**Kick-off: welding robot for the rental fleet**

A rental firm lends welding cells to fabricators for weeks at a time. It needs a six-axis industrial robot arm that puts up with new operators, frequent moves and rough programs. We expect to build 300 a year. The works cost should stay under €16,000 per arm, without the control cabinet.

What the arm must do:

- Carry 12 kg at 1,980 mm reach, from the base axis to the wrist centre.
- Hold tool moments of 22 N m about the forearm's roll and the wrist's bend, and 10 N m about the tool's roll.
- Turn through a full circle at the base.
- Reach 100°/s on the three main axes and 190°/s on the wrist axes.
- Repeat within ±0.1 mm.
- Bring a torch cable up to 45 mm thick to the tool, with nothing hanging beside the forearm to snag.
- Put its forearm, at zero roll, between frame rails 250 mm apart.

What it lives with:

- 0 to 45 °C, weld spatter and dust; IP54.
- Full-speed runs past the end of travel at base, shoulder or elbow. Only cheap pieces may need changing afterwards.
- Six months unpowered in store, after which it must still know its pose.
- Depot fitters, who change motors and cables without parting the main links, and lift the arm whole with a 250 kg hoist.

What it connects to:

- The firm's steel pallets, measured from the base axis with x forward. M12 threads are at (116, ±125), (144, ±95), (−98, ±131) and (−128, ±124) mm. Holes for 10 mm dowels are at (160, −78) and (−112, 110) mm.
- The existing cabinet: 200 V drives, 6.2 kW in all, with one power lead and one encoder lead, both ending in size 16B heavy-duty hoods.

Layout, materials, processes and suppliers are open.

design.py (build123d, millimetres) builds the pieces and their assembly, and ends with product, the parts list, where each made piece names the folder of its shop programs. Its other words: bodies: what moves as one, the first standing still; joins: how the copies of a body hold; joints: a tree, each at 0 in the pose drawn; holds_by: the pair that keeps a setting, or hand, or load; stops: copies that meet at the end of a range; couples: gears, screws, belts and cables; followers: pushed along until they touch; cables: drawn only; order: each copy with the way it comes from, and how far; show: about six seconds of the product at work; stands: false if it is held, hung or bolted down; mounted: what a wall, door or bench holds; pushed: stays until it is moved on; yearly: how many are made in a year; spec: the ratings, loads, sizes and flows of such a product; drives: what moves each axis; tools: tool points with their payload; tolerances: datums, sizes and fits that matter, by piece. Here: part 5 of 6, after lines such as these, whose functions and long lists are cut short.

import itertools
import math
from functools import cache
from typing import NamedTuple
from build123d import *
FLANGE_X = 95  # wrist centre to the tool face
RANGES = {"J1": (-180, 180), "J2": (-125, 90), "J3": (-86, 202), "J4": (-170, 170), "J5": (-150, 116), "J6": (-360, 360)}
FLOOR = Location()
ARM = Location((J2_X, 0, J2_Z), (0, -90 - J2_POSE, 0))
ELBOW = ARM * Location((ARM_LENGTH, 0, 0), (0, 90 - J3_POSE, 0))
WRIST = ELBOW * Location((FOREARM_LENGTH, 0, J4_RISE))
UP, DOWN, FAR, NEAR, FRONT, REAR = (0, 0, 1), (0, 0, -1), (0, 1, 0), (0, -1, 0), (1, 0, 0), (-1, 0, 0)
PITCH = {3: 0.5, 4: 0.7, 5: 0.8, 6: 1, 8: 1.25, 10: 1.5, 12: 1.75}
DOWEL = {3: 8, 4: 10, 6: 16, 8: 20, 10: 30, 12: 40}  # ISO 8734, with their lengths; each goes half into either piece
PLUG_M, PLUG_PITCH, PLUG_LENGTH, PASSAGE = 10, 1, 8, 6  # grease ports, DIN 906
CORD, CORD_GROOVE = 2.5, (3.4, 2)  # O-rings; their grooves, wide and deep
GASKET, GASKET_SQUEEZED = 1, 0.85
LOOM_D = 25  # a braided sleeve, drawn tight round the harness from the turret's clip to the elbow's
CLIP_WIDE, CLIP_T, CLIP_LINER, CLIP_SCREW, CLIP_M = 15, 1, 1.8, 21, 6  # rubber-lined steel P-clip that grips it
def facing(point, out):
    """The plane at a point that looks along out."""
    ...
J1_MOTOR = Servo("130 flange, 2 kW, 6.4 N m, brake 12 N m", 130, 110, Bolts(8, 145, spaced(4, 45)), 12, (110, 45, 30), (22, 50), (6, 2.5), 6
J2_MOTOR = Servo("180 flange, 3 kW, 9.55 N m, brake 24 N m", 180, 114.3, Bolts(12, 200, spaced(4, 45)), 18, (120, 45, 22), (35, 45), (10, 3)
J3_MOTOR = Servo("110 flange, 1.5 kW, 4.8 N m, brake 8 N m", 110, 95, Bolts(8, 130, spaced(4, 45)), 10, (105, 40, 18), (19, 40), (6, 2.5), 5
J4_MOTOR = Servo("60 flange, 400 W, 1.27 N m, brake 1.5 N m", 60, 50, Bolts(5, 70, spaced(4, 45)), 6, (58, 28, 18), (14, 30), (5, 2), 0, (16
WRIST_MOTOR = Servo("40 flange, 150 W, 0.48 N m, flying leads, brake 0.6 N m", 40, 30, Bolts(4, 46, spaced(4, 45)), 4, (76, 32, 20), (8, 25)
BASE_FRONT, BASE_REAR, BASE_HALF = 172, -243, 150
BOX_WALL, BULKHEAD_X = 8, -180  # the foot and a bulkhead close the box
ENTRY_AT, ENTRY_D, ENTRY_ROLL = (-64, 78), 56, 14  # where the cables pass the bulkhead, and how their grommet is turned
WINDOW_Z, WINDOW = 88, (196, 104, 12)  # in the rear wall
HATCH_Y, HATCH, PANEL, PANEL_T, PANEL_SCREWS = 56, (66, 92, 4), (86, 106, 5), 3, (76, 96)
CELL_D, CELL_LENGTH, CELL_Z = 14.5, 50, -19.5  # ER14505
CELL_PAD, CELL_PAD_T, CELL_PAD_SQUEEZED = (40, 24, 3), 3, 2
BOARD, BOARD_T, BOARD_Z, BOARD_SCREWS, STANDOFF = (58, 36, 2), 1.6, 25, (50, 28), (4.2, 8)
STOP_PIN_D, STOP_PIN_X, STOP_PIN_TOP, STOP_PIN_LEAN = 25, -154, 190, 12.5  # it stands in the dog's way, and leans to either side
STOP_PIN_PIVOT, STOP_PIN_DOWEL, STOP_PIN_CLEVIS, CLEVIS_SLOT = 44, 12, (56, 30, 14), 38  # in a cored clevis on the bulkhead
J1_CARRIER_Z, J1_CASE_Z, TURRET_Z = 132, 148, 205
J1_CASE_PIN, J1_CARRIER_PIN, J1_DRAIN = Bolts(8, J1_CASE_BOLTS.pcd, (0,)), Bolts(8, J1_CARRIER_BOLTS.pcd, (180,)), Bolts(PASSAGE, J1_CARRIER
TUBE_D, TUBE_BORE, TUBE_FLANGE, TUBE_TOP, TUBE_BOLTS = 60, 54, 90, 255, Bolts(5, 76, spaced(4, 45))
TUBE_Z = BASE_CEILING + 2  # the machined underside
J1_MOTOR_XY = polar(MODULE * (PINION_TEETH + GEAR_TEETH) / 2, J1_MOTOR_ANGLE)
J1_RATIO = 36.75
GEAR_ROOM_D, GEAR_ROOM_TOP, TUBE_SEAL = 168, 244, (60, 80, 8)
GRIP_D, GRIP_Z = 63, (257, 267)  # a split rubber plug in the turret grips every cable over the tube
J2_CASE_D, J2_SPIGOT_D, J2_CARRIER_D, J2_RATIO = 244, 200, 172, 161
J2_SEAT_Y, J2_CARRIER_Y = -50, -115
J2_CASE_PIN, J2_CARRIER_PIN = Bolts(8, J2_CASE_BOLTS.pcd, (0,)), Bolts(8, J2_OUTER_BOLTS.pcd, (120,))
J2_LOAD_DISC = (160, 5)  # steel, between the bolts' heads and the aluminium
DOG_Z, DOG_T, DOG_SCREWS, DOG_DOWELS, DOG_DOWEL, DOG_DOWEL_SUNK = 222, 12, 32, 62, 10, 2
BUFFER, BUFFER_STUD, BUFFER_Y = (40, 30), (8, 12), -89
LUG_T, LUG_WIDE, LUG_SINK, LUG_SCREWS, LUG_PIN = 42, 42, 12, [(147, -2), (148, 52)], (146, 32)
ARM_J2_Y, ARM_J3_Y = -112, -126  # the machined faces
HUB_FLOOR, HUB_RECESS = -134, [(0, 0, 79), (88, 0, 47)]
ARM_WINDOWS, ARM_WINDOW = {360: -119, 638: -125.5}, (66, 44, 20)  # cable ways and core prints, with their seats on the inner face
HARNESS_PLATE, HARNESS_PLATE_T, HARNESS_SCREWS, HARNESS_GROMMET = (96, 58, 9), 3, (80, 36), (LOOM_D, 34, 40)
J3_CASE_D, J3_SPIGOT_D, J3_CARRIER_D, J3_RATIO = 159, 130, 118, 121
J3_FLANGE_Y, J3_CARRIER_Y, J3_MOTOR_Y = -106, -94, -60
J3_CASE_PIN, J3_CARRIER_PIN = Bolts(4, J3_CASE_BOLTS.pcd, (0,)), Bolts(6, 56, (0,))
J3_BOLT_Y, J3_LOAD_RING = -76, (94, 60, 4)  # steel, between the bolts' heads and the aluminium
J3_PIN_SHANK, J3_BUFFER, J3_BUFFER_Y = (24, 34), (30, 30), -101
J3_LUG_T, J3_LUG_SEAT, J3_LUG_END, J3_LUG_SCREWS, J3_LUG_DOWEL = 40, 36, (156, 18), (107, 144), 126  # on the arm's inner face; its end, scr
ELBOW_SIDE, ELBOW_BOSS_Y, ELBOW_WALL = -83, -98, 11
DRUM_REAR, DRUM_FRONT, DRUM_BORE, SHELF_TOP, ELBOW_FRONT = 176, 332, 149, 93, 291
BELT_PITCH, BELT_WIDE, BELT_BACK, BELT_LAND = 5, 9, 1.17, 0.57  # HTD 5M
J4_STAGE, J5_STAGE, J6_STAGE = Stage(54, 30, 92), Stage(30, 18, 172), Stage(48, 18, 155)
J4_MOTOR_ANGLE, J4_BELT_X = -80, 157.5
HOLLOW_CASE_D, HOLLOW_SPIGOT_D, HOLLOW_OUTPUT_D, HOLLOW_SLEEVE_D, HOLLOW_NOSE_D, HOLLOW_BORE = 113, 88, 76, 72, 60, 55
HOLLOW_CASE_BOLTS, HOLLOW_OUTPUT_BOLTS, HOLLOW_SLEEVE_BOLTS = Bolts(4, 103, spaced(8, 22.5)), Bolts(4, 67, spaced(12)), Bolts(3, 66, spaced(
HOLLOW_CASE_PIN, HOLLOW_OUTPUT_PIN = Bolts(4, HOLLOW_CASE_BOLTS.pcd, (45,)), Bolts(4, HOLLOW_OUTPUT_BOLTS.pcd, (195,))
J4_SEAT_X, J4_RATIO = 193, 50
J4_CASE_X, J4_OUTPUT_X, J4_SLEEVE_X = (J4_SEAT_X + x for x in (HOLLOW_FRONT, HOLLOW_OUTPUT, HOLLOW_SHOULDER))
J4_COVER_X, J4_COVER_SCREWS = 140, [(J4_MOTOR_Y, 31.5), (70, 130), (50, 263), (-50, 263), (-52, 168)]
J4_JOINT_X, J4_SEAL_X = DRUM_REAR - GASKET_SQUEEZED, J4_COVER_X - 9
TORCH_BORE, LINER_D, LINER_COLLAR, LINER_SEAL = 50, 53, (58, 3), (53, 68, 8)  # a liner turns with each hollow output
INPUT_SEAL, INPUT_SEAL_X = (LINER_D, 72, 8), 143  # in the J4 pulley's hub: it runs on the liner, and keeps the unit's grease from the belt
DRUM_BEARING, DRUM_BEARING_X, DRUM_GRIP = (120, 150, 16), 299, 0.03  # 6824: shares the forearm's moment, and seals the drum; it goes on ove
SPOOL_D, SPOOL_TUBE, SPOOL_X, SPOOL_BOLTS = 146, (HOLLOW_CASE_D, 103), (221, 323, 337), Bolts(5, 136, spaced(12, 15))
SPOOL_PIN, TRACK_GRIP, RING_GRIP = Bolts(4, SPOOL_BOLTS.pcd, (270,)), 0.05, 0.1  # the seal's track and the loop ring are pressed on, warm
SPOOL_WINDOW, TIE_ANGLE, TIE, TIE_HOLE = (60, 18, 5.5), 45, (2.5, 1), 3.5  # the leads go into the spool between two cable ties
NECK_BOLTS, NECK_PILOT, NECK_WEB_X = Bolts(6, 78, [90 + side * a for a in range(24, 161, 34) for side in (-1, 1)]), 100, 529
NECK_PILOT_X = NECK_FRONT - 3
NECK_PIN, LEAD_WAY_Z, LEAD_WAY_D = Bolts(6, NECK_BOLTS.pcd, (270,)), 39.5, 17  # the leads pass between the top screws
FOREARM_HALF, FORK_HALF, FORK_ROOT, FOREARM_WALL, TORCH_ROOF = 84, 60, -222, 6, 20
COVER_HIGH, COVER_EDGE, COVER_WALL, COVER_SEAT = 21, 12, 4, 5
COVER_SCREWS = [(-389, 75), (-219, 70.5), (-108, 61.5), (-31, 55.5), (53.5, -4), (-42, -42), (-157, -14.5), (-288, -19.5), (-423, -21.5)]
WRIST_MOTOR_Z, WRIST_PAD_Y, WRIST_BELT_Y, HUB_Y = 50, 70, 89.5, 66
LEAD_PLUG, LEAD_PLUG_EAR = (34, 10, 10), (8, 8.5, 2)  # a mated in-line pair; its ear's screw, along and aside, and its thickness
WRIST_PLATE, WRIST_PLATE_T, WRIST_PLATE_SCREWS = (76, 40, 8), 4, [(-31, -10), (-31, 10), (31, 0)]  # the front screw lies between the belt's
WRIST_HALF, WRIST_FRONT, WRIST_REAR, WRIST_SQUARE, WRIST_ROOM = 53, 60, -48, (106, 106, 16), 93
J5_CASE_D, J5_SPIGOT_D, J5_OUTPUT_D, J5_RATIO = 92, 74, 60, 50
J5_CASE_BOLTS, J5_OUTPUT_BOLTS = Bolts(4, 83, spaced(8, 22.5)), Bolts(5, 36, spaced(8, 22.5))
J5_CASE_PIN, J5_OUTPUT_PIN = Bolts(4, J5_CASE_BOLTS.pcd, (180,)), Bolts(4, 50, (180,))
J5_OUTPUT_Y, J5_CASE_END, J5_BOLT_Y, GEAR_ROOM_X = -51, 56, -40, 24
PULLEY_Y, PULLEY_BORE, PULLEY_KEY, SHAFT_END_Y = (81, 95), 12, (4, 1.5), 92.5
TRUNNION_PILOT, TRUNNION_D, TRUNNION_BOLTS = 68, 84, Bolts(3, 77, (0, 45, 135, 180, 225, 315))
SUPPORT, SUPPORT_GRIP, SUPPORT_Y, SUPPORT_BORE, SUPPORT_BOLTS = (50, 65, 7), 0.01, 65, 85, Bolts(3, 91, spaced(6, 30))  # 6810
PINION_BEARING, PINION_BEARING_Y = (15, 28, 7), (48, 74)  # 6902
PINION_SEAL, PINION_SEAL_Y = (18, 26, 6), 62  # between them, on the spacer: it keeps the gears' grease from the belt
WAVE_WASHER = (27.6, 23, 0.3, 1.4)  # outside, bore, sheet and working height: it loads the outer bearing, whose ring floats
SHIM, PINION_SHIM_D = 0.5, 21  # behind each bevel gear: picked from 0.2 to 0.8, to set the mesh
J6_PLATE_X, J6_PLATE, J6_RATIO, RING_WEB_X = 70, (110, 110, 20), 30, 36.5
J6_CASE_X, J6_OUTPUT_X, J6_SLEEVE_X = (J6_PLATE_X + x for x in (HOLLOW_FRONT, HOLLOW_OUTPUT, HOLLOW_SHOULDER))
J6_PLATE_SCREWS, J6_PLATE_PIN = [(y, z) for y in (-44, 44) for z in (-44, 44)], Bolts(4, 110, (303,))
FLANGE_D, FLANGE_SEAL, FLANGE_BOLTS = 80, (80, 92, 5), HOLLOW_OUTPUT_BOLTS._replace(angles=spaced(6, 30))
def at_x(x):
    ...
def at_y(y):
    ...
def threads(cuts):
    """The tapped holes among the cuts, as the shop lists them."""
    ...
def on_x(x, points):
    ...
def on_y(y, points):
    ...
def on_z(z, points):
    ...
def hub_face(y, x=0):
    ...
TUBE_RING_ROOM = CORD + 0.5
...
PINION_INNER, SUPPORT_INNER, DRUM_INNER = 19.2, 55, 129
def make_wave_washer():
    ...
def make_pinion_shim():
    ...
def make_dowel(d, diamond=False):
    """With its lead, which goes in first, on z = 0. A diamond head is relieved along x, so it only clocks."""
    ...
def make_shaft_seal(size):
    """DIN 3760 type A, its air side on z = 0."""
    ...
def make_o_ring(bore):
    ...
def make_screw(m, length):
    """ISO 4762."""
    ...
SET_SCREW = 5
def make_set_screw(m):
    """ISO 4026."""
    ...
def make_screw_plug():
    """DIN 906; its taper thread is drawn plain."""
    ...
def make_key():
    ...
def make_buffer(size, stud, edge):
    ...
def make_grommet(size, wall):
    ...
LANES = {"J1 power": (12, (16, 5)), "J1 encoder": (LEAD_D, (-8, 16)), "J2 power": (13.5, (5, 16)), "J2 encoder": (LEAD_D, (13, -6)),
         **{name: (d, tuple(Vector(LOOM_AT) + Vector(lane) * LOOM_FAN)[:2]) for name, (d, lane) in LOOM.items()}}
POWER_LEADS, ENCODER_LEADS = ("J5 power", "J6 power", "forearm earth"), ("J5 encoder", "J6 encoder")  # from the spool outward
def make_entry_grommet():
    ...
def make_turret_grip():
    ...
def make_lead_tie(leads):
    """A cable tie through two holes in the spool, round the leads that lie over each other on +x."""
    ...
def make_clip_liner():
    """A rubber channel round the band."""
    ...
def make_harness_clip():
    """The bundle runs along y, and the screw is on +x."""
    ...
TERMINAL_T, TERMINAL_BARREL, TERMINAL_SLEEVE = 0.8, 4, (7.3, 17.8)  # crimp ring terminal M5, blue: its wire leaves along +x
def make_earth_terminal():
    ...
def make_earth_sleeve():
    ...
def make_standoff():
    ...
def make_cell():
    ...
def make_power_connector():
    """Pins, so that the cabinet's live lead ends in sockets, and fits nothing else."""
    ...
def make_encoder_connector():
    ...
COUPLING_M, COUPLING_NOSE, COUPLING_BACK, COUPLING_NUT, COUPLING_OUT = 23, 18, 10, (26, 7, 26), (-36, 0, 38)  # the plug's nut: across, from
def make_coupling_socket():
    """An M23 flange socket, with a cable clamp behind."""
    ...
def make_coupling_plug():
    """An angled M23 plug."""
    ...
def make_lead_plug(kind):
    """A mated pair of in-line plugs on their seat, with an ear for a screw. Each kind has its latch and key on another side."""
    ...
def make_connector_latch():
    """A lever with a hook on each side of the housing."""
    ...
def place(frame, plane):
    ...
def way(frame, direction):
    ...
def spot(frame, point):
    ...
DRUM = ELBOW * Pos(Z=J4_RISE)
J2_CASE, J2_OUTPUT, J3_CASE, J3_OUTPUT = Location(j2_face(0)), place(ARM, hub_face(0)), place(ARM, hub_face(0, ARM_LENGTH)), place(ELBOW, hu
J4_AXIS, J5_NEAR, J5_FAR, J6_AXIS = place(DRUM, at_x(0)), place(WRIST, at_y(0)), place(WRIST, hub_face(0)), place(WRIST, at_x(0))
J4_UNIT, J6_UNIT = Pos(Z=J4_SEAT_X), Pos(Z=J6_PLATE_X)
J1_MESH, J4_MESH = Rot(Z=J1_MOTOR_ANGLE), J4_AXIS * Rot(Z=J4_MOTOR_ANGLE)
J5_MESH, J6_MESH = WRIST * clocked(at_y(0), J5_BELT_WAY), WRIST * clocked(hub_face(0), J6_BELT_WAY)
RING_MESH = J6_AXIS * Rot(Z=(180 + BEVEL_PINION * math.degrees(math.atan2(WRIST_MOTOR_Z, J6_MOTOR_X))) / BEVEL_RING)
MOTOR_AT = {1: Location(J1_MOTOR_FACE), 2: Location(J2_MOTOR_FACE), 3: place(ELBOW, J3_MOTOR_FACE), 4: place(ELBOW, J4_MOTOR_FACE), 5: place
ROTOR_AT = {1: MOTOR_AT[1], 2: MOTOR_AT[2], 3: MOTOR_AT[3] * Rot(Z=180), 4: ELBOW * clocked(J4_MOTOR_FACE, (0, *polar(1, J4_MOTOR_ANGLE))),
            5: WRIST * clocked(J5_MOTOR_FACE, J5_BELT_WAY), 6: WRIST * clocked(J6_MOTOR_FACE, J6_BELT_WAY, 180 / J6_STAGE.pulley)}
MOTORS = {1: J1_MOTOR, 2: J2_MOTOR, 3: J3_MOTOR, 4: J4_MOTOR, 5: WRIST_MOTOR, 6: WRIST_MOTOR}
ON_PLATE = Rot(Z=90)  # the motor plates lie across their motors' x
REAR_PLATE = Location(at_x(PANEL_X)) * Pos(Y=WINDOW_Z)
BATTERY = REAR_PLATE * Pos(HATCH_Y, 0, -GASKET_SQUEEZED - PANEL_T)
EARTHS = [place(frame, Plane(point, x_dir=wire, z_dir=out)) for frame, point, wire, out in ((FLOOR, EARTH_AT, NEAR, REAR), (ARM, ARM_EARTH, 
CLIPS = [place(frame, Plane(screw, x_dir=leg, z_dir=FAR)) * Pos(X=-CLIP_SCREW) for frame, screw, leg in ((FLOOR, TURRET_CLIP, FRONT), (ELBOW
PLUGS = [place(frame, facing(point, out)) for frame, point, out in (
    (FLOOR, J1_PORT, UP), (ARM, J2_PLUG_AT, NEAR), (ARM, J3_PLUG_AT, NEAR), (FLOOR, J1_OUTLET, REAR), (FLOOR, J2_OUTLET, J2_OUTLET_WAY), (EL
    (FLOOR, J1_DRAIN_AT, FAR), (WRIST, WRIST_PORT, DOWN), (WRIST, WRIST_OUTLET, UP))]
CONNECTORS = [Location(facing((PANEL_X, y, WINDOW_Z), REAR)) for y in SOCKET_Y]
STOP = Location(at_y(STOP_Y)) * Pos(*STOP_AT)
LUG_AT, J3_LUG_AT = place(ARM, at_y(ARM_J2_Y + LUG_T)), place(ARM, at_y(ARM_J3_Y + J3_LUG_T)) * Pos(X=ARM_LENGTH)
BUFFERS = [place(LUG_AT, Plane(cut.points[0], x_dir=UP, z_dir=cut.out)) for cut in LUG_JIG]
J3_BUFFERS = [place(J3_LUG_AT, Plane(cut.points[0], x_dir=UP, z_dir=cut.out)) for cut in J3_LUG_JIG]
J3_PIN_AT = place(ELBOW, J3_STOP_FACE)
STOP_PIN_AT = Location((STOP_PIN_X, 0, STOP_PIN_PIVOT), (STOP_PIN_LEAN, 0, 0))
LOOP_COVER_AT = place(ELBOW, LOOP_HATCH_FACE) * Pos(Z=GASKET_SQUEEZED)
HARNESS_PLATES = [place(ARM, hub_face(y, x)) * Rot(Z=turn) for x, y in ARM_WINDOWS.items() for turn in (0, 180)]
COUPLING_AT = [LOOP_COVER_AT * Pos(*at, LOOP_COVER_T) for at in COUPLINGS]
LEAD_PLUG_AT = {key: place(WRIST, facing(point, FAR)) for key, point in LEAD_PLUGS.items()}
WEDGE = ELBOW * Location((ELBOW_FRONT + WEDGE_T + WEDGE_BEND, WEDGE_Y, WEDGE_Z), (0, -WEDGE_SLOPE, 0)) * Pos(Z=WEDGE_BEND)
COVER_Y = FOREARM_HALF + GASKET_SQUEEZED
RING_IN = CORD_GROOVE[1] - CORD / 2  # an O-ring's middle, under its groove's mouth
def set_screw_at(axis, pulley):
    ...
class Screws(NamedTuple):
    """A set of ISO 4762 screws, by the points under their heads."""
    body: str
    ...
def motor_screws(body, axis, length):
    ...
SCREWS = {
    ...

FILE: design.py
    "J4 cover screw": Screws("elbow", ELBOW, 4, 14, on_x(J4_JOINT_X - J4_EAR, J4_COVER_SCREWS), REAR),
    "J4 output screw": Screws("forearm", J4_AXIS, 4, 25, HOLLOW_OUTPUT_BOLTS.at(SPOOL_X[0]), UP),
    "Spool screw": Screws("forearm", J4_AXIS, 5, 25, SPOOL_BOLTS.at(SPOOL_X[1]), DOWN),
    "Neck screw": Screws("forearm", J4_AXIS, 6, 25, NECK_BOLTS.at(NECK_WEB_X), DOWN),
    "J5 motor screw": motor_screws("forearm", 5, 8),
    "J6 motor screw": motor_screws("forearm", 6, 8),
    "J5 plate screw": Screws("forearm", WRIST, 4, 14, wrist_plate_fixing(-1, WRIST_PAD_Y + WRIST_PLATE_T), NEAR),
    "J6 plate screw": Screws("forearm", WRIST, 4, 14, wrist_plate_fixing(1, WRIST_PAD_Y + WRIST_PLATE_T), FAR),
    "J5 case screw": Screws("forearm", J5_NEAR, 4, 14, J5_CASE_BOLTS.at(J5_FLANGE), UP),
    "Bearing plate screw": Screws("forearm", J5_FAR, 3, 12, SUPPORT_BOLTS.at(SUPPORT_TOP), UP),
    "Lead plug screw": Screws("forearm", WRIST, 3, 8, [(x, y + LEAD_PLUG_EAR[2], z) for x, y, z in LEAD_PLUG_FIXING], FAR),
    "Forearm earth screw": Screws("forearm", EARTHS[2], 5, 8, [(0, 0, TERMINAL_T)], UP, "zinc steel"),
    "Near cover screw": Screws("forearm", WRIST, 4, 12, on_y(-COVER_Y - COVER_SEAT, COVER_SCREWS), NEAR),
    "Far cover screw": Screws("forearm", WRIST, 4, 12, on_y(COVER_Y + COVER_SEAT, COVER_SCREWS), FAR),
    "J5 pulley screw": Screws("J5 input", J5_NEAR, 4, 10, [(0, 0, WHEEL_SCREW_Y)], UP),
    "J6 pulley screw": Screws("J6 pinion", J5_FAR, 4, 10, [(0, 0, WHEEL_SCREW_Y)], UP),
    "J5 output screw": Screws("wrist", J5_FAR, 5, 20, J5_OUTPUT_BOLTS.at(J5_BOLT_Y), UP),
    "Trunnion screw": Screws("wrist", J5_FAR, 3, 12, TRUNNION_BOLTS.at(TRUNNION_Y), UP),
    "Head screw": Screws("wrist", J6_AXIS, 5, 25, on_z(WRIST_STEP_X, J6_PLATE_SCREWS), DOWN),
    "J6 case screw": Screws("wrist", J6_AXIS, 4, 20, HOLLOW_CASE_BOLTS.at(J6_CASE_X - J6_SCREW_SINK), UP),
    "Bevel ring screw": Screws("J6 input", RING_MESH, 3, 12, HOLLOW_SLEEVE_BOLTS.at(RING_WEB_X), DOWN),
    "Flange screw": Screws("flange", J6_AXIS, 4, 16, FLANGE_BOLTS.at(FLANGE_X - 4.5), UP)}


def screws(name):
    these = SCREWS[name]
    return [place(these.frame, facing(point, these.out)) * make_screw(these.m, these.length) for point in these.points]


class Dowel(NamedTuple):
    """A dowel that is pressed into one piece from out, and clocks the next."""
    body: str
    piece: str
    frame: Location
    d: float
    point: tuple
    out: tuple
    diamond: bool = False


def pinned(body, piece, frame, pin, z, out):
    """A diamond pin beside a pilot, relieved towards it."""
    return Dowel(body, piece, frame, pin.m, *pin.at(z), out, diamond=True)


DOWELS = {
    "Pointer dowel": Dowel("base", "Base", Location(POINTER_FACE), POINTER_PIN.m, *POINTER_PIN.at(POINTER_T - DOWEL[POINTER_PIN.m] / 2), UP),
    "Stop pin dowel": Dowel("base", "Base", FLOOR, STOP_PIN_DOWEL, (STOP_PIN_X, 0, STOP_PIN_PIVOT), REAR),
    **{f"{side} dog dowel": Dowel("turret", "Turret", FLOOR, DOG_DOWEL, (x - DOG_PIN_DEEP + DOWEL[DOG_DOWEL] / 2, y, z), FRONT) for side, (x, y, z) in zip(("Near", "Far"), DOG_PINS)},
    "J1 carrier dowel": pinned("base", "Base", FLOOR, J1_CARRIER_PIN, J1_CARRIER_Z, UP),
    "J1 case dowel": pinned("turret", "Turret", FLOOR, J1_CASE_PIN, TURRET_Z, DOWN),
    "J2 case dowel": pinned("turret", "Turret", J2_CASE, J2_CASE_PIN, J2_SEAT_Y, DOWN),
    "J2 carrier dowel": pinned("lower arm", "Lower arm", J2_OUTPUT, J2_CARRIER_PIN, J2_CARRIER_Y, UP),
    "Lug dowel": Dowel("lower arm", "Lower arm", LUG_AT, 12, (*LUG_PIN, LUG_T), DOWN),
    "J3 lug dowel": Dowel("lower arm", "Lower arm", J3_LUG_AT, 12, (*J3_LUG_PIN, J3_LUG_T), DOWN),
    "J3 case dowel": pinned("lower arm", "Lower arm", J3_CASE, J3_CASE_PIN, ARM_J3_Y, UP),
    "J3 carrier dowel": pinned("elbow", "Elbow", J3_OUTPUT, J3_CARRIER_PIN, J3_CARRIER_Y, DOWN),
    "J4 case dowel": pinned("elbow", "J4 reducer case", J4_AXIS, HOLLOW_CASE_PIN, J4_SEAT_X, DOWN),
    "J4 output dowel": pinned("forearm", "J4 spool", J4_AXIS, HOLLOW_OUTPUT_PIN, J4_OUTPUT_X, DOWN),
    "Spool dowel": pinned("forearm", "Neck", J4_AXIS, SPOOL_PIN, SPOOL_X[2], DOWN),
    "Neck dowel": pinned("forearm", "Forearm", J4_AXIS, NECK_PIN, NECK_PILOT_X, DOWN),
    "J5 case dowel": pinned("forearm", "Forearm", J5_NEAR, J5_CASE_PIN, HUB_Y, UP),
    "J5 output dowel": pinned("wrist", "Wrist body", J5_FAR, J5_OUTPUT_PIN, J5_OUTPUT_Y, DOWN),
    "Head dowel": pinned("wrist", "J6 plate", J6_AXIS, J6_PLATE_PIN, WRIST_FRONT, DOWN),
    "J6 case dowel": pinned("wrist", "J6 plate", J6_AXIS, HOLLOW_CASE_PIN, J6_PLATE_X, UP),
    "Flange dowel": pinned("flange", "Tool flange", J6_AXIS, HOLLOW_OUTPUT_PIN, J6_OUTPUT_X, DOWN)}


def dowel(name):
    this = DOWELS[name]
    mouth = Plane(this.point, x_dir=(*this.point[:2], 0), z_dir=this.out) if this.diamond else facing(this.point, this.out)
    return place(this.frame, mouth) * Pos(Z=-DOWEL[this.d] / 2) * make_dowel(this.d, this.diamond)


if __name__ == "__main__":
    wrist_motor = [make(WRIST_MOTOR) for make in (make_servo_case, make_servo_rotor, make_servo_brake, make_servo_encoder)]
    motor_pulley, motor_plate, gasket = make_motor_pulley(WRIST_PULLEY), make_wrist_motor_plate(), make_cover_gasket()
    plug, latch, cell, standoff = make_screw_plug(), make_connector_latch(), make_cell(), make_standoff()
    inner_ring, outer_ring, set_screw = make_inner_ring(PINION_BEARING, PINION_INNER), make_outer_ring(PINION_BEARING, PINION_INNER), make_set_screw(WRIST_PULLEY.m)
    hollow_output, hollow_sleeve, flange_seal, liner_seal = make_hollow_output(), make_hollow_sleeve(), make_shaft_seal(FLANGE_SEAL), make_shaft_seal(LINER_SEAL)
    coupling_socket, coupling_plug = make_coupling_socket(), make_coupling_plug()
    assembly = Compound(children=[
        FLOOR * make_base(),  # Base-1
        Location(facing((BULKHEAD_X, *ENTRY_AT), FRONT)) * Rot(Z=ENTRY_ROLL) * make_entry_grommet(),  # Entry grommet-1
        *[at * make_earth_terminal() for at in EARTHS],  # Earth terminal
        *[at * make_earth_sleeve() for at in EARTHS],  # Earth terminal sleeve
        REAR_PLATE * make_connector_plate(),  # Connector plate-1
        Location(at_x(BASE_REAR - GASKET)) * Pos(Y=WINDOW_Z) * make_plate_gasket(),  # Plate gasket-1
        CONNECTORS[0] * make_power_connector(),  # Power connector-1
        CONNECTORS[1] * make_encoder_connector(),  # Encoder connector-1
        *[CONNECTORS[0] * Rot(Z=turn) * latch for turn in (0, 180)],  # Power connector latch
        *[CONNECTORS[1] * Rot(Z=turn) * latch for turn in (0, 180)],  # Encoder connector latch
        BATTERY * make_battery_panel(),  # Battery panel-1
        BATTERY * Pos(Z=PANEL_T) * make_panel_gasket(),  # Panel gasket-1
        BATTERY * Pos(0, CELL_Z, PANEL_T) * make_battery_clamp(),  # Battery clamp-1
        BATTERY * Pos(0, CELL_Z, PANEL_T + CLAMP_TOP - CELL_PAD_T) * make_cell_pad(),  # Cell pad-1
        *[BATTERY * Location((0, CELL_Z + side * CELL_D / 2, PANEL_T + CELL_D / 2), (0, 90, 0)) * cell for side in (-1, 1)],  # Cell
        *[BATTERY * Pos(x, y) * standoff for x, y in BOARD_FIXING],  # Standoff
        BATTERY * Pos(0, BOARD_Z, STANDOFF[1]) * make_battery_board(),  # Battery board-1
        Location(POINTER_FACE) * make_zero_pointer(),  # Zero pointer-1
        STOP_PIN_AT * make_stop_pin(),  # Stop pin-1
        FLOOR * make_cable_tube(),  # Cable tube-1

        FLOOR * make_j1_carrier(),  # J1 reducer carrier-1
        FLOOR * make_j1_case(),  # J1 reducer case-1
        J1_MESH * make_j1_sleeve(),  # J1 reducer input-1
        J1_MESH * make_centre_gear(),  # Centre gear-1
        FLOOR * make_turret(),  # Turret-1
        Location(facing((0, 0, GEAR_ROOM_TOP + TUBE_SEAL[2]), DOWN)) * make_shaft_seal(TUBE_SEAL),  # Tube seal-1
        Location(Plane((0, 0, GRIP_Z[1]), x_dir=FRONT, z_dir=DOWN)) * make_turret_grip(),  # Turret cable grip-1
        MOTOR_AT[1] * make_servo_case(J1_MOTOR),  # J1 motor stator-1
        ROTOR_AT[1] * make_servo_rotor(J1_MOTOR),  # J1 motor rotor-1
        MOTOR_AT[1] * make_servo_brake(J1_MOTOR),  # J1 motor brake-1
        MOTOR_AT[1] * make_servo_encoder(J1_MOTOR),  # J1 motor encoder-1
        Pos(*J1_MOTOR_XY) * J1_MESH * make_j1_pinion(),  # J1 pinion-1
        Pos(*J1_MOTOR_XY, PINION_WASHER_Z - PINION_WASHER[2]) * make_pinion_washer(),  # Pinion washer-1
        Location(at_x(DOG_X)) * Pos(Y=DOG_Z) * make_stop_dog(),  # Stop dog-1
        STOP * make_stop_block(),  # Stop block-1

        J2_CASE * make_j2_case(),  # J2 reducer case-1
        J2_OUTPUT * make_j2_carrier(),  # J2 reducer carrier-1
        J2_CASE * make_j2_input(),  # J2 reducer input-1
        MOTOR_AT[2] * make_servo_case(J2_MOTOR),  # J2 motor stator-1
        ROTOR_AT[2] * make_servo_rotor(J2_MOTOR),  # J2 motor rotor-1
        MOTOR_AT[2] * make_servo_brake(J2_MOTOR),  # J2 motor brake-1
        MOTOR_AT[2] * make_servo_encoder(J2_MOTOR),  # J2 motor encoder-1
        ARM * make_lower_arm(),  # Lower arm-1
        J2_OUTPUT * Pos(Z=HUB_FLOOR - J2_LOAD_DISC[1]) * make_j2_load_disc(),  # J2 load disc-1
        LUG_AT * make_stop_lug(),  # Stop lug-1

        *[at * make_buffer(BUFFER, BUFFER_STUD[1], 3) for at in BUFFERS],  # Buffer
        J3_LUG_AT * make_j3_stop_lug(),  # J3 stop lug-1
        *[at * make_buffer(J3_BUFFER, J3_BUFFER_STUD, 1) for at in J3_BUFFERS],  # J3 buffer
        *[at * make_harness_plate() for at in HARNESS_PLATES],  # Harness plate
        *[place(ARM, facing((x, y + HARNESS_PLATE_T, 0), NEAR)) * make_grommet(HARNESS_GROMMET, HARNESS_PLATE_T) for x, y in ARM_WINDOWS.items()],  # Harness grommet
        J3_CASE * make_hub_cap(),  # Hub cap-1
        *[at * plug for at in PLUGS],  # Grease plug
        *[at * make_harness_clip() for at in CLIPS],  # Harness clip
        *[at * make_clip_liner() for at in CLIPS],  # Harness clip liner

        J3_CASE * make_j3_case(),  # J3 reducer case-1
        J3_OUTPUT * make_j3_carrier(),  # J3 reducer carrier-1
        J3_OUTPUT * make_j3_input(),  # J3 reducer input-1
        MOTOR_AT[3] * make_servo_case(J3_MOTOR),  # J3 motor stator-1
        ROTOR_AT[3] * make_servo_rotor(J3_MOTOR),  # J3 motor rotor-1
        MOTOR_AT[3] * make_servo_brake(J3_MOTOR),  # J3 motor brake-1
        MOTOR_AT[3] * make_servo_encoder(J3_MOTOR),  # J3 motor encoder-1
        ELBOW * make_elbow(),  # Elbow-1
        J3_OUTPUT * Pos(Z=J3_BOLT_Y) * make_j3_load_ring(),  # J3 load ring-1
        J3_PIN_AT * make_j3_stop_pin(),  # J3 stop pin-1
        LOOP_COVER_AT * make_loop_cover(),  # Loop cover-1
        LOOP_COVER_AT * Pos(Z=-GASKET_SQUEEZED) * make_loop_gasket(),  # Loop gasket-1
        COUPLING_AT[0] * coupling_socket,  # Wrist power socket-1
        COUPLING_AT[0] * coupling_plug,  # Wrist power plug-1
        COUPLING_AT[1] * coupling_socket,  # Wrist encoder socket-1
        COUPLING_AT[1] * coupling_plug,  # Wrist encoder plug-1
        place(ELBOW, BUSHING_FACE) * make_cable_bushing(),  # Cable bushing-1
        place(ELBOW, at_y(ELBOW_SIDE)) * make_side_plate(),  # Side plate-1
        place(ELBOW, at_y(SIDE_SEAT_Y)) * make_side_gasket(),  # Side gasket-1
        WEDGE * make_wedge_cover(),  # Wedge cover-1

        Pos(Z=TURRET_Z - RING_IN) * make_o_ring(CASE_RING),  # Case O-ring-1
        J2_CASE * Pos(Z=J2_SEAT_Y - RING_IN) * make_o_ring(CASE_RING),  # Case O-ring-2
        Pos(Z=J1_CARRIER_Z + RING_IN) * make_o_ring(CARRIER_RING),  # Carrier O-ring-1
        Pos(Z=TUBE_Z + TUBE_RING_ROOM / 2) * make_o_ring(TUBE_D),  # Tube O-ring-1
        J2_OUTPUT * Pos(Z=J2_CARRIER_Y + RING_IN) * make_o_ring(CENTRE_RING),  # Centre O-ring-1
        J2_OUTPUT * Pos(J2_PLUG_AT[0], 0, J2_CARRIER_Y + RING_IN) * make_o_ring(PORT_RING),  # Port O-ring-1
        Pos(*J1_DRAIN_XY, J1_CARRIER_Z + RING_IN) * make_o_ring(PORT_RING),  # Port O-ring-2
        MOTOR_AT[1] * Pos(Z=-RING_IN) * make_o_ring(servo_ring(J1_MOTOR)),  # J1 motor O-ring-1
        MOTOR_AT[2] * Pos(Z=-RING_IN) * make_o_ring(servo_ring(J2_MOTOR)),  # J2 motor O-ring-1
        J3_CASE * Pos(Z=ARM_J3_Y + RING_IN) * make_o_ring(J3_CASE_RING),  # J3 case O-ring-1
        J3_OUTPUT * Pos(Z=J3_CARRIER_Y - RING_IN) * make_o_ring(J3_CARRIER_RING),  # Elbow O-ring-1
        MOTOR_AT[3] * Pos(Z=-RING_IN) * make_o_ring(J3_CARRIER_RING),  # Elbow O-ring-2

        J4_AXIS * J4_UNIT * make_hollow_case(J4_CASE_CUTS),  # J4 reducer case-1
        J4_AXIS * J4_UNIT * hollow_output,  # J4 reducer output-1
        J4_MESH * J4_UNIT * hollow_sleeve,  # J4 reducer input-1
        J4_MESH * make_j4_pulley(),  # J4 pulley-1
        J4_MESH * Pos(Z=INPUT_SEAL_X) * make_shaft_seal(INPUT_SEAL),  # Input seal-1
        J4_MESH * Pos(Z=J4_BELT_X) * make_belt(J4_STAGE),  # J4 belt-1
        MOTOR_AT[4] * make_servo_case(J4_MOTOR),  # J4 motor stator-1
        ROTOR_AT[4] * make_servo_rotor(J4_MOTOR),  # J4 motor rotor-1
        MOTOR_AT[4] * make_servo_brake(J4_MOTOR),  # J4 motor brake-1
        MOTOR_AT[4] * make_servo_encoder(J4_MOTOR),  # J4 motor encoder-1
        MOTOR_AT[4] * ON_PLATE * make_j4_motor_plate(),  # J4 motor plate-1
        ROTOR_AT[4] * make_motor_pulley(J4_PULLEY),  # J4 motor pulley-1
        set_screw_at(4, J4_PULLEY) * make_set_screw(J4_PULLEY.m),  # J4 set screw-1
        ELBOW * make_j4_cover(),  # J4 cover-1
        place(ELBOW, at_x(DRUM_REAR - GASKET)) * make_j4_gasket(),  # J4 gasket-1
        J4_AXIS * make_j4_liner(),  # J4 liner-1
        J4_AXIS * make_j4_spool(),  # J4 spool-1
        J4_AXIS * make_seal_track(),  # Seal track-1
        J4_AXIS * make_loop_ring(),  # Loop ring-1
        J4_AXIS * Rot(Z=-TIE_ANGLE) * make_lead_tie(POWER_LEADS),  # Power lead tie-1
        J4_AXIS * Rot(Z=TIE_ANGLE) * make_lead_tie(ENCODER_LEADS),  # Encoder lead tie-1
        J4_AXIS * Pos(Z=DRUM_BEARING_X) * make_inner_ring(DRUM_BEARING, DRUM_INNER, balls=True),  # Drum bearing inner ring-1
        J4_AXIS * Pos(Z=DRUM_BEARING_X) * make_outer_ring(DRUM_BEARING, DRUM_INNER, balls=True),  # Drum bearing outer ring-1
        J4_AXIS * make_torch_tube(),  # Torch tube-1
        DRUM * make_neck(),  # Neck-1
        WRIST * make_forearm(),  # Forearm-1
        *[LEAD_PLUG_AT[axis, "power"] * make_lead_plug("power") for axis in (5, 6)],  # Motor lead plug
        *[LEAD_PLUG_AT[axis, "encoder"] * make_lead_plug("encoder") for axis in (5, 6)],  # Encoder lead plug

        *[MOTOR_AT[axis] * wrist_motor[0] for axis in (5, 6)],  # Wrist motor stator
        *[ROTOR_AT[axis] * wrist_motor[1] for axis in (5, 6)],  # Wrist motor rotor
        *[MOTOR_AT[axis] * wrist_motor[2] for axis in (5, 6)],  # Wrist motor brake
        *[MOTOR_AT[axis] * wrist_motor[3] for axis in (5, 6)],  # Wrist motor encoder
        *[MOTOR_AT[axis] * ON_PLATE * motor_plate for axis in (5, 6)],  # Wrist motor plate
        *[ROTOR_AT[axis] * motor_pulley for axis in (5, 6)],  # Wrist motor pulley
        *[set_screw_at(axis, WRIST_PULLEY) * set_screw for axis in (5, 6)],  # Wrist set screw
        J5_MESH * make_wrist_pulley(),  # Wrist pulley-1
        J5_MESH * make_wrist_pulley_flange(),  # Wrist pulley flange-1
        J6_MESH * make_j6_pulley(),  # J6 pulley-1
        J6_MESH * make_j6_pulley_flange(),  # J6 pulley flange-1
        J5_MESH * Pos(Z=WRIST_BELT_Y) * make_belt(J5_STAGE),  # J5 belt-1
        J6_MESH * Pos(Z=WRIST_BELT_Y) * make_belt(J6_STAGE),  # J6 belt-1
        *[place(WRIST, at_y(y)) * gasket for y in (-FOREARM_HALF, FOREARM_HALF + GASKET)],  # Cover gasket
        place(WRIST, at_y(-COVER_Y)) * make_near_cover(),  # Near cover-1
        place(WRIST, hub_face(COVER_Y)) * make_far_cover(),  # Far cover-1

        J5_NEAR * make_j5_case(),  # J5 reducer case-1
        J5_NEAR * make_j5_output(),  # J5 reducer output-1
        J5_MESH * make_j5_input(),  # J5 reducer input-1
        WRIST * make_wrist_body(),  # Wrist body-1
        J5_FAR * make_trunnion(),  # Trunnion-1
        J5_FAR * make_bearing_plate(),  # Bearing plate-1
        J5_FAR * Pos(Z=SUPPORT_Y) * make_inner_ring(SUPPORT, SUPPORT_INNER, balls=True),  # Support bearing inner ring-1
        J5_FAR * Pos(Z=SUPPORT_Y) * make_outer_ring(SUPPORT, SUPPORT_INNER, balls=True),  # Support bearing outer ring-1
        *[J5_FAR * Pos(Z=y) * inner_ring for y in PINION_BEARING_Y],  # Pinion bearing inner ring
        *[J5_FAR * Pos(Z=y) * outer_ring for y in PINION_BEARING_Y],  # Pinion bearing outer ring
        J5_FAR * make_pinion_spacer(),  # Pinion spacer-1
        place(WRIST, at_y(PINION_SEAL_Y)) * make_shaft_seal(PINION_SEAL),  # Pinion seal-1
        J5_FAR * Pos(Z=WASHER_Y) * make_wave_washer(),  # Wave washer-1
        J5_FAR * Pos(Z=PINION_BEARING_Y[0] - SHIM) * make_pinion_shim(),  # Pinion shim-1
        J6_MESH * make_bevel_pinion(),  # Bevel pinion-1
        J6_MESH * Location((PULLEY_BORE / 2 - KEYSEAT_DEEP, 0, KEY_Y), (0, 90, 0)) * make_key(),  # Pinion key-1
        RING_MESH * make_bevel_ring(),  # Bevel ring-1
        RING_MESH * Pos(Z=RING_BACK) * make_ring_shim(),  # Ring shim-1
        J6_AXIS * make_j6_plate(),  # J6 plate-1
        J6_AXIS * J6_UNIT * make_hollow_case(J6_CASE_CUTS),  # J6 reducer case-1
        J6_AXIS * J6_UNIT * hollow_output,  # J6 reducer output-1
        RING_MESH * J6_UNIT * hollow_sleeve,  # J6 reducer input-1
        *[place(frame, facing((x, 0, 0), REAR)) * flange_seal for frame, x in ((WRIST, J6_CASE_X), (DRUM, J4_CASE_X))],  # Flange seal
        *[axis * Pos(Z=x) * liner_seal for axis, x in ((J6_AXIS, WRIST_REAR), (J4_AXIS, J4_SEAL_X))],  # Liner seal
        J6_AXIS * make_j6_liner(),  # J6 liner-1
        J6_AXIS * make_tool_flange(),  # Tool flange-1

        *screws("Connector plate screw"),  # Connector plate screw
        *screws("Connector screw"),  # Connector screw
        *screws("Earth screw"),  # Earth screw
        *screws("Battery panel screw"),  # Battery panel screw
        *screws("Battery clamp screw"),  # Battery clamp screw
        *screws("Board screw"),  # Board screw
        *screws("Pointer screw"),  # Pointer screw
        *screws("Tube screw"),  # Tube screw
        *screws("J1 carrier bolt"),  # J1 carrier bolt
        *screws("J1 case bolt"),  # J1 case bolt
        *screws("Centre gear screw"),  # Centre gear screw
        *screws("J1 pinion screw"),  # J1 pinion screw
        *screws("J1 motor screw"),  # J1 motor screw
        *screws("Dog screw"),  # Dog screw
        *screws("Web screw"),  # Web screw
        *screws("Stop block screw"),  # Stop block screw
        *screws("J2 case bolt"),  # J2 case bolt
        *screws("J2 motor screw"),  # J2 motor screw
        *screws("Turret clip screw"),  # Turret clip screw
        *screws("J2 input screw"),  # J2 input screw
        *screws("J2 carrier bolt"),  # J2 carrier bolt
        *screws("Lug screw"),  # Lug screw
        *screws("J3 lug screw"),  # J3 lug screw
        *screws("Arm earth screw"),  # Arm earth screw
        *screws("Harness plate screw"),  # Harness plate screw
        *screws("J3 case bolt"),  # J3 case bolt
        *screws("J3 carrier bolt"),  # J3 carrier bolt
        *screws("J3 motor screw"),  # J3 motor screw
        *screws("J3 input screw"),  # J3 input screw
        *screws("J3 stop screw"),  # J3 stop screw
        *screws("Socket screw"),  # Socket screw
        *screws("Loop cover screw"),  # Loop cover screw
        *screws("Drum blanking screw"),  # Drum blanking screw
        *screws("Blanking screw"),  # Blanking screw
        *screws("Elbow clip screw"),  # Elbow clip screw
        *screws("Bushing screw"),  # Bushing screw
        *screws("Side plate screw"),  # Side plate screw
        *screws("Wedge screw"),  # Wedge screw
        *screws("J4 case screw"),  # J4 case screw
        *screws("J4 pulley screw"),  # J4 pulley screw
        *screws("J4 motor screw"),  # J4 motor screw
        *screws("J4 plate screw"),  # J4 plate screw
        *screws("J4 cover screw"),  # J4 cover screw
        *screws("J4 output screw"),  # J4 output screw
        *screws("Spool screw"),  # Spool screw
        *screws("Neck screw"),  # Neck screw
        *screws("J5 motor screw"),  # J5 motor screw
        *screws("J6 motor screw"),  # J6 motor screw
        *screws("J5 plate screw"),  # J5 plate screw
        *screws("J6 plate screw"),  # J6 plate screw
        *screws("J5 case screw"),  # J5 case screw
        *screws("Bearing plate screw"),  # Bearing plate screw
        *screws("Lead plug screw"),  # Lead plug screw
        *screws("Forearm earth screw"),  # Forearm earth screw
        *screws("Near cover screw"),  # Near cover screw
        *screws("Far cover screw"),  # Far cover screw
        *screws("J5 pulley screw"),  # J5 pulley screw
        *screws("J6 pulley screw"),  # J6 pulley screw
        *screws("J5 output screw"),  # J5 output screw
        *screws("Trunnion screw"),  # Trunnion screw
        *screws("Head screw"),  # Head screw
        *screws("J6 case screw"),  # J6 case screw
        *screws("Bevel ring screw"),  # Bevel ring screw
        *screws("Flange screw"),  # Flange screw

        dowel("Pointer dowel"),  # Pointer dowel-1
        dowel("Stop pin dowel"),  # Stop pin dowel-1
        dowel("Near dog dowel"),  # Near dog dowel-1
        dowel("Far dog dowel"),  # Far dog dowel-1
        dowel("J1 carrier dowel"),  # J1 carrier dowel-1
        dowel("J1 case dowel"),  # J1 case dowel-1
        dowel("J2 case dowel"),  # J2 case dowel-1
        dowel("J2 carrier dowel"),  # J2 carrier dowel-1
        dowel("Lug dowel"),  # Lug dowel-1
        dowel("J3 lug dowel"),  # J3 lug dowel-1
        dowel("J3 case dowel"),  # J3 case dowel-1
        dowel("J3 carrier dowel"),  # J3 carrier dowel-1
        dowel("J4 case dowel"),  # J4 case dowel-1
        dowel("J4 output dowel"),  # J4 output dowel-1
        dowel("Spool dowel"),  # Spool dowel-1
        dowel("Neck dowel"),  # Neck dowel-1
        dowel("J5 case dowel"),  # J5 case dowel-1
        dowel("J5 output dowel"),  # J5 output dowel-1
        dowel("Head dowel"),  # Head dowel-1
        dowel("J6 case dowel"),  # J6 case dowel-1
        dowel("Flange dowel"),  # Flange dowel-1
    ])


# ================================================================================================ product
def copies(name):
    return [f"{name}-{k + 1}" for k in range(len(SCREWS[name].points))]


def one(*names, copy=1):
    return [f"{name}-{copy}" for name in names]


def every(name, count):
    return [f"{name}-{k + 1}" for k in range(count)]


GREY, BLACK = "#b4b4b4 paint", "#1c1c1c paint"
IRON, CAST_ALUMINIUM, ALUMINIUM = "ductile iron", "aluminium A356", "aluminium 6061-T6"  # the foundry delivers the A356 links solution treated and aged to T6; the routes leave that out
STEEL, SHEET, PLATE_STEEL, GEAR_STEEL, STAINLESS = "steel C45", "steel DC01", "mild steel S235", "case-hardening steel 16MnCr5", "stainless steel 304"
TOUGH_STEEL, DUCTILE_STEEL, HARD_STAINLESS = "alloy steel 42CrMo4", "structural steel S355", "stainless steel 420"
MADE = {  # material, finish, and the cuts that hold its threads
    "Base": (IRON, BLACK, BASE_CUTS + BASE_JIG),
    "Connector plate": (PLATE_STEEL, BLACK, PLATE_CUTS),
    "Plate gasket": ("rubber NBR", "black rubber", []),
    "Battery panel": (SHEET, BLACK, PANEL_CUTS),
    "Panel gasket": ("rubber NBR", "black rubber", []),
    "Battery clamp": (SHEET, BLACK, []),
    "Cell pad": ("foam", "black rubber", []),
    "Battery board": ("FR4", "green plastic", []),
    "Zero pointer": (STAINLESS, "stainless steel", []),
    "Stop pin": (DUCTILE_STEEL, "blackened steel", []),
    "Cable tube": (STEEL, "blackened steel", []),
    "Centre gear": (GEAR_STEEL, "steel", []),
    "J1 pinion": (GEAR_STEEL, "steel", []),
    "Pinion washer": (SHEET, "zinc steel", []),
    "Turret": (IRON, GREY, TURRET_CUTS + TURRET_JIG),
    "Stop dog": (TOUGH_STEEL, "blackened steel", []),
    "Stop block": (STEEL, "blackened steel", []),
    "Lower arm": (CAST_ALUMINIUM, GREY, ARM_CUTS + ARM_JIG),
    "J2 load disc": (STEEL, GREY, []),
    "Stop lug": (STEEL, "blackened steel", LUG_JIG),
    "J3 stop lug": (STEEL, GREY, J3_LUG_JIG),
    "Harness plate": (SHEET, GREY, []),
    "Hub cap": (ALUMINIUM, GREY, []),
    "Elbow": (CAST_ALUMINIUM, GREY, ELBOW_CUTS + ELBOW_JIG),
    "J3 load ring": (STEEL, "blackened steel", []),
    "Cable bushing": ("acetal (POM)", "black plastic", []),
    "Side plate": (SHEET, BLACK, []),
    "Side gasket": ("rubber NBR", "black rubber", []),
    "Wedge cover": (SHEET, BLACK, []),
    "J4 pulley": (ALUMINIUM, "aluminium", []),
    "J4 motor plate": (PLATE_STEEL, "zinc steel", J4_PLATE_CUTS),
    "J4 cover": (CAST_ALUMINIUM, GREY, []),
    "J4 gasket": ("rubber NBR", "grey rubber", []),
    "J4 liner": (HARD_STAINLESS, "stainless steel", []),
    "J4 spool": (ALUMINIUM, "aluminium", []),
    "Torch tube": (ALUMINIUM, "aluminium", []),
    "Neck": (CAST_ALUMINIUM, GREY, NECK_CUTS),
    "Forearm": (CAST_ALUMINIUM, GREY, FOREARM_CUTS),
    "Wrist motor plate": (PLATE_STEEL, "zinc steel", WRIST_PLATE_CUTS),
    "Wrist pulley": (ALUMINIUM, "aluminium", []),
    "Wrist pulley flange": (ALUMINIUM, "aluminium", []),
    "Cover gasket": ("rubber NBR", "grey rubber", []),
    "Near cover": (CAST_ALUMINIUM, GREY, []),
    "Far cover": (CAST_ALUMINIUM, GREY, []),
    "Wrist body": (CAST_ALUMINIUM, GREY, WRIST_CUTS + WRIST_JIG),
    "Trunnion": (STEEL, "blackened steel", []),
    "Pinion spacer": (GEAR_STEEL, "steel", []),
    "Bearing plate": (ALUMINIUM, "aluminium", []),
    "Bevel pinion": (GEAR_STEEL, "steel", BEVEL_PINION_CUTS),
    "Bevel ring": (GEAR_STEEL, "steel", []),
    "Ring shim": (STAINLESS, "stainless steel", []),
    "J6 plate": (ALUMINIUM, BLACK, J6_PLATE_CUTS),
    "J6 liner": (STAINLESS, "stainless steel", []),
    "Tool flange": (STEEL, "blackened steel", FLANGE_CUTS),
    "J3 stop pin": (TOUGH_STEEL, GREY, []),
    "Loop cover": (SHEET, GREY, LOOP_COVER_CUTS),
    "Loop gasket": ("rubber NBR", "grey rubber", []),
    "Loop ring": (ALUMINIUM, "aluminium", []),
    "Seal track": (GEAR_STEEL, "ground steel", []),
    "J6 pulley": (ALUMINIUM, "aluminium", []),
    "J6 pulley flange": (ALUMINIUM, "aluminium", [])}
PIECES = {name: {"folder": name.lower().replace(" ", "_"), "material": material, "finish": finish, "threads": threads(cuts)} for name, (material, finish, cuts) in MADE.items()}


def bought(label, material, finish, grams, cuts=()):
    return {"bought": label, "material": material, "finish": finish, "grams": round(grams, 2), "threads": threads(cuts)}

def servo(name, motor, finish):
    label = f"AC servo motor 200 V 3000 rpm, {4500 if motor.end_m else 6000} at most, {motor.label} 24 V, 23-bit multi-turn absolute encoder"
    return {f"{name} motor stator": bought(label, "steel", finish, 0.55 * motor.grams), f"{name} motor rotor": bought(label, "steel", "steel", 0.25 * motor.grams, shaft_end(motor)),
            f"{name} motor brake": bought(label, "steel", finish, 0.17 * motor.grams), f"{name} motor encoder": bought(label, "aluminium", finish, 0.03 * motor.grams)}


def reducer(name, label, output, grams, cuts, finish="blackened steel"):
    return {f"{name} reducer {part}": bought(label, "steel", look, weight, these) for part, look, weight, these in zip(("case", output, "input"), (finish, finish, "steel"), grams, cuts)}


def belt(stage):
    return {**bought(f"timing belt HTD 5M, {BELT_WIDE} wide, endless, {stage.belt * BELT_PITCH} long, {stage.belt} teeth", "rubber", "black rubber", 0.15 * stage.belt), "flexible": True}


def seal(size, finish="black rubber"):
    return bought("rotary shaft seal {} x {} x {}, type A, nbr".format(*size), "rubber", finish, size[0] * size[2] / 14)


def o_ring(bore):
    return {"bought": f"ORING {bore}x{CORD}"}


def stud(m, pitch, length):
    return {"threads": [{"male": True, "d": m, "pitch": pitch, "from": (0, 0, 0), "to": (0, 0, -length)}]}


def thin_bearing(name, number, size, kilonewtons, grams):
    label = "thin section ball bearing {}-2RS C3, {} x {} x {}, {} kN".format(number, *size, kilonewtons)
    return {f"{name} bearing {ring} ring": bought(label, "bearing steel", "ground steel", share * grams) for ring, share in (("inner", 0.4), ("outer", 0.6))}


def hollow_unit(name, ratio, rated, peak, inlet, case_cuts, finish):
    label = f"strain wave reducer, large-bore unit 32, {ratio} to 1, {rated} N m, peak {peak} N m, bore {HOLLOW_BORE}, with crossed roller bearing and {inlet}"
    return reducer(name, label, "output", (1450, 380, 370), (case_cuts, HOLLOW_OUTPUT_CUTS, HOLLOW_SLEEVE_CUTS), finish)


def connector(name, insert):
    label = f"heavy-duty connector size 16B, bulkhead housing with two latches, {insert}"
    return {f"{name} connector": bought(label, "aluminium", "#8c8c8c paint", 210), f"{name} connector latch": bought(label, "steel", "zinc steel", 25)}


def coupling(name, insert):
    thread = {"d": COUPLING_M, "pitch": 1, "from": (0, 0, COUPLING_NUT[1]), "to": (0, 0, COUPLING_NOSE)}
    return {f"Wrist {name} socket": bought(f"circular connector M23, flange socket with gasket and cable clamp, IP67, {insert}", "zinc", "nickel", 45) | {"threads": [thread | {"male": True}]},
            f"Wrist {name} plug": bought(f"circular connector M23, angled plug with cable gland, IP67, {insert}", "zinc", "nickel", 110) | {"threads": [thread | {"male": False}]}}


CLIP_LABEL = f"retaining clip DIN 3016-1, {LOOM_D} x {CLIP_WIDE}, rubber-lined steel, M{CLIP_M} hole {CLIP_SCREW} from its axis"
TERMINAL_LABEL = "crimp ring terminal M5, blue, 1.5-2.5 mm2"
BOUGHT = {
    **servo("J1", J1_MOTOR, BLACK), **servo("J2", J2_MOTOR, "#606062 paint"), **servo("J3", J3_MOTOR, BLACK), **servo("J4", J4_MOTOR, BLACK), **servo("Wrist", WRIST_MOTOR, BLACK),
    **reducer("J1", f"cycloidal RV reducer, hollow, size 100C, {J1_RATIO} to 1, 980 N m, with main bearings and seal", "carrier", (10000, 8000, 1200), (J1_CASE_CUTS, J1_CARRIER_CUTS, J1_SLEEVE_CUTS)),
    **reducer("J2", f"cycloidal RV reducer, size 110E, {J2_RATIO} to 1, 1078 N m, with main bearings and seal", "carrier", (6000, 11400, 600), (J2_CASE_CUTS, J2_CARRIER_CUTS, [])),
    **reducer("J3", f"cycloidal RV reducer, size 42N, {J3_RATIO} to 1, 412 N m, with main bearings and seal", "carrier", (2300, 4000, 220), (J3_CASE_CUTS, J3_CARRIER_CUTS, [])),
    **hollow_unit("J4", J4_RATIO, 43, 92, "input seal", J4_CASE_CUTS, "steel"), **hollow_unit("J6", J6_RATIO, 30, 48, "open input", J6_CASE_CUTS, "blackened steel"),
    **reducer("J5", f"strain wave reducer, flat unit 20, {J5_RATIO} to 1, 25 N m, with crossed roller bearing", "output", (520, 340, 80), (J5_CASE_CUTS, J5_OUTPUT_CUTS, J5_INPUT_CUTS), "steel"),
    "J4 belt": belt(J4_STAGE), "J5 belt": belt(J5_STAGE), "J6 belt": belt(J6_STAGE),
    "J4 motor pulley": bought(f"timing pulley HTD 5M, {J4_PULLEY.teeth} teeth, flanged, bore 14, keyway", "aluminium", "aluminium", 60, J4_PULLEY.cuts),
    "Wrist motor pulley": bought(f"timing pulley HTD 5M, {WRIST_PULLEY.teeth} teeth, flanged, bore 8, keyway", "aluminium", "aluminium", 20, WRIST_PULLEY.cuts),
    "J4 set screw": {"bought": f"ISO4026 M{J4_PULLEY.m}x{SET_SCREW}"}, "Wrist set screw": {"bought": f"ISO4026 M{WRIST_PULLEY.m}x{SET_SCREW}"},
    **thin_bearing("Support", 6810, SUPPORT, 6.1, 52), **thin_bearing("Drum", 6824, DRUM_BEARING, 29, 540),
    "Pinion bearing inner ring": {"bought": "BEARING 6902"}, "Pinion bearing outer ring": {"bought": "BEARING 6902"},  # sealed, 2RS
    "Pinion key": bought("parallel key DIN6885 A 4 x 4 x 10, steel C45", STEEL, "steel", 1),
    "Wave washer": bought("wave spring washer for bearing 6902, {} x {} x {}, 40 N".format(*WAVE_WASHER), "spring steel", "blackened steel", 0.4) | {"flexible": True},
    "Pinion shim": bought(f"shim ring {PINION_BEARING[0]} x {PINION_SHIM_D} x {SHIM}, steel, DIN 988", "steel", "steel", 0.7),
    "Tube seal": seal(TUBE_SEAL), "Liner seal": seal(LINER_SEAL), "Input seal": seal(INPUT_SEAL), "Pinion seal": seal(PINION_SEAL), "Flange seal": seal(FLANGE_SEAL, "#4a2622 rubber"),
    "Case O-ring": o_ring(CASE_RING), "Carrier O-ring": o_ring(CARRIER_RING), "J1 motor O-ring": o_ring(servo_ring(J1_MOTOR)), "J2 motor O-ring": o_ring(servo_ring(J2_MOTOR)),
    "J3 case O-ring": o_ring(J3_CASE_RING), "Elbow O-ring": o_ring(J3_CARRIER_RING), "Tube O-ring": o_ring(TUBE_D), "Centre O-ring": o_ring(CENTRE_RING), "Port O-ring": o_ring(PORT_RING),
    "Grease plug": bought("taper screw plug DIN906 M10x1, steel, hexagon socket 5", PLATE_STEEL, "blackened steel", 4) | stud(PLUG_M, PLUG_PITCH, PLUG_LENGTH),
    "Buffer": bought("polyurethane stop buffer {} x {}, 95 Shore A, steel plate, stud M8".format(*BUFFER), "polyurethane rubber", "black rubber", 65) | stud(BUFFER_STUD[0], PITCH[BUFFER_STUD[0]], BUFFER_STUD[1]),
    "J3 buffer": bought("polyurethane stop buffer {} x {}, 90 Shore A, steel plate, stud M8".format(*J3_BUFFER), "polyurethane rubber", "#b4b4b4 rubber", 36) | stud(BUFFER_STUD[0], PITCH[BUFFER_STUD[0]], J3_BUFFER_STUD),
    **connector("Power", "male modular insert, 12 pins 40 A, 16 pins 10 A and earth, 500 V"), **connector("Encoder", "female insert, 40 contacts 10 A"),
    **coupling("power", "power insert, 12 contacts 8 A and earth, 250 V, keyed 0 degrees"), **coupling("encoder", "signal insert, 17 contacts, keyed 120 degrees"),
    "Motor lead plug": bought("in-line connector pair, 6 poles, 250 V 5 A, latched, key A, with mounting ear", "pa6", "black plastic", 6),
    "Encoder lead plug": bought("in-line connector pair, 7 poles, shielded, latched, key B, with mounting ear", "pa6", "grey plastic", 6),
    "Cell": bought("encoder battery ER14505, lithium primary, 3.6 V 2.6 Ah, sealed in shrink sleeve, with lead and plug", "PVC", "purple plastic", 18),
    "Turret cable grip": bought(f"split cable sealing insert for {len(LANES)} cables, hole {GRIP_D}, with strain relief", "rubber", "black rubber", 35),
    **{f"{name} lead tie": bought("cable tie 2.5 x 100, nylon, 80 N", "pa66", "natural white nylon", 0.3) | {"flexible": True} for name in ("Power", "Encoder")},
    "Harness grommet": bought("split clamping grommet for a sleeved bundle of {}, hole {}, wall 3, IP54, with strain relief".format(*HARNESS_GROMMET), "rubber", "black rubber", 5),
    "Entry grommet": bought(f"split cable entry grommet for {len(LANES)} cables, hole {ENTRY_D}, wall {BOX_WALL}, IP54, with strain relief", "rubber", "black rubber", 40),
    "Harness clip": bought(CLIP_LABEL, "zinc steel", "zinc steel", 14.9), "Harness clip liner": bought(CLIP_LABEL, "rubber", "black rubber", 3.4) | {"flexible": True},
    "Earth terminal": bought(TERMINAL_LABEL, "copper, tinned", "tin", 0.76), "Earth terminal sleeve": bought(TERMINAL_LABEL, "pvc", "blue plastic", 0.09),
    "Standoff": {"bought": f"STANDOFF M3x{STANDOFF[1]}"},
    **{name: bought(f"diamond-head locating pin {this.d} x {DOWEL[this.d]}, shank m6" if this.diamond else f"hardened dowel pin {this.d} m6 x {DOWEL[this.d]}, steel, ISO 8734",
                    "hardened steel, 60 HRC", "ground steel", this.d ** 2 * DOWEL[this.d] / (210 if this.diamond else 162)) for name, this in DOWELS.items()},
    **{name: {"bought": f"ISO4762 M{these.m}x{these.length}", "finish": these.finish} for name, these in SCREWS.items()}}


def stator(name, copy=1):
    return one(f"{name} motor stator", f"{name} motor brake", f"{name} motor encoder", copy=copy)


def earth(copy):
    return one("Earth terminal", "Earth terminal sleeve", copy=copy)


def clip(copy):
    return one("Harness clip", "Harness clip liner", copy=copy)


BODIES = {
    "base": [*one("Base", "J1 reducer carrier", "Cable tube"), "Grease plug-7", "Port O-ring-2"],
    "stop pin": one("Stop pin"),
    "turret": [*one("Turret", "J1 reducer case", "Tube seal", "Turret cable grip", "Stop dog", "Stop block", "J2 reducer case", "Grease plug", "J1 motor O-ring", "J2 motor O-ring"),
               "Grease plug-4", "Grease plug-5", *clip(1), *every("Case O-ring", 2), *stator("J1"), *stator("J2")],
    "J1 input": one("J1 reducer input", "Centre gear"),
    "J1 rotor": one("J1 motor rotor", "J1 pinion", "Pinion washer"),
    "lower arm": [*one("Lower arm", "J2 reducer carrier", "J2 load disc", "Stop lug", "J3 stop lug", "Hub cap", "J3 reducer case", "J3 case O-ring", "Centre O-ring", "Port O-ring"), "Grease plug-2", "Grease plug-3",
                  *every("Buffer", 2), *every("J3 buffer", 2), *every("Harness plate", 4), *every("Harness grommet", 2), *earth(2)],
    "J2 rotor": one("J2 motor rotor", "J2 reducer input"),
    "elbow": [*one("Elbow", "J3 reducer carrier", "J3 load ring", "J3 stop pin", "Cable bushing", "Side plate", "Side gasket", "Wedge cover", "J4 reducer case", "J4 belt", "J4 motor plate", "J4 cover", "J4 gasket"),
              *one("Drum bearing outer ring", "Loop cover", "Loop gasket", "Wrist power socket", "Wrist power plug", "Wrist encoder socket", "Wrist encoder plug"), *one("Flange seal", "Liner seal", copy=2),
              "Grease plug-6", *clip(2), *every("Elbow O-ring", 2), *stator("J3"), *stator("J4")],
    "J3 rotor": one("J3 motor rotor", "J3 reducer input"),
    "forearm": [*one("Forearm", "Neck", "J4 spool", "J4 liner", "J4 reducer output", "J5 belt", "J6 belt", "Near cover", "Far cover", "J5 reducer case", "Bearing plate", "Support bearing outer ring"),
                *one("Drum bearing inner ring", "Seal track", "Loop ring", "Power lead tie", "Encoder lead tie", "Torch tube"), *every("Motor lead plug", 2), *every("Encoder lead plug", 2), *earth(3),
                *every("Cover gasket", 2), *every("Wrist motor plate", 2), *stator("Wrist"), *stator("Wrist", 2)],
    "J4 input": one("J4 reducer input", "J4 pulley", "Input seal"),
    "J4 rotor": one("J4 motor rotor", "J4 motor pulley", "J4 set screw"),
    "wrist": [*one("Wrist body", "J5 reducer output", "Trunnion", "Wave washer", "Support bearing inner ring", "J6 plate", "J6 reducer case", "Flange seal", "Liner seal", "Pinion seal"), "Grease plug-8", "Grease plug-9",
              *every("Pinion bearing outer ring", 2)],
    "J5 input": one("J5 reducer input", "Wrist pulley", "Wrist pulley flange"),
    "J5 rotor": one("Wrist motor rotor", "Wrist motor pulley", "Wrist set screw"),
    "J6 pinion": [*one("Bevel pinion", "Pinion key", "Pinion spacer", "Pinion shim", "J6 pulley", "J6 pulley flange"), *every("Pinion bearing inner ring", 2)],
    "J6 rotor": one("Wrist motor rotor", "Wrist motor pulley", "Wrist set screw", copy=2),
    "J6 input": one("J6 reducer input", "Bevel ring", "Ring shim"),
    "flange": one("Tool flange", "J6 reducer output", "J6 liner")}


def hinge(name, on, moves, frame, point, axis, pose=0):
    joint = {"name": name, "type": "hinge", "on": on, "moves": moves, "at": spot(frame, point), "axis": way(frame, axis)}
    return joint | ({"range": [end - pose for end in RANGES[name]]} if name in RANGES else {})


def spindle(name, on, frame, point, axis):
    return hinge(name, on, name, frame, point, axis)


def gearing(follows, drive, ratio, *between, **kind):
    return {"follows": follows, "drive": drive, "ratio": ratio, "between": one(*between), **kind}


# ------------------------------------------------------------------------------------------------ harness
def run(body, frame, *steps):
    """Points of a cable's way, each (x, y, z) or (x, y, z, direction)."""
    return [(body, spot(frame, step[:3]), way(frame, step[3]).normalized() if step[3:] else None) for step in steps]


def lead(body, axis, plug, out, aside=(0, 0, 0)):
    """The end of a cable, on the face of a motor's plug that looks along out."""
    middle, size = plug(MOTORS[axis])
    return run(body, MOTOR_AT[axis], (*(at + side * length / 2 for at, side, length in zip(middle + Vector(aside), out, size)), Vector(out) * -1))


def wire(d, route, finish="black rubber"):
    heading = lambda k: ((route[k][1] - route[k - 1][1]).normalized() + (route[k + 1][1] - route[k][1]).normalized()).normalized()
    return {"d": d, "finish": finish, "through": [[body, point, along or heading(k)] for k, (body, point, along) in enumerate(route)]}
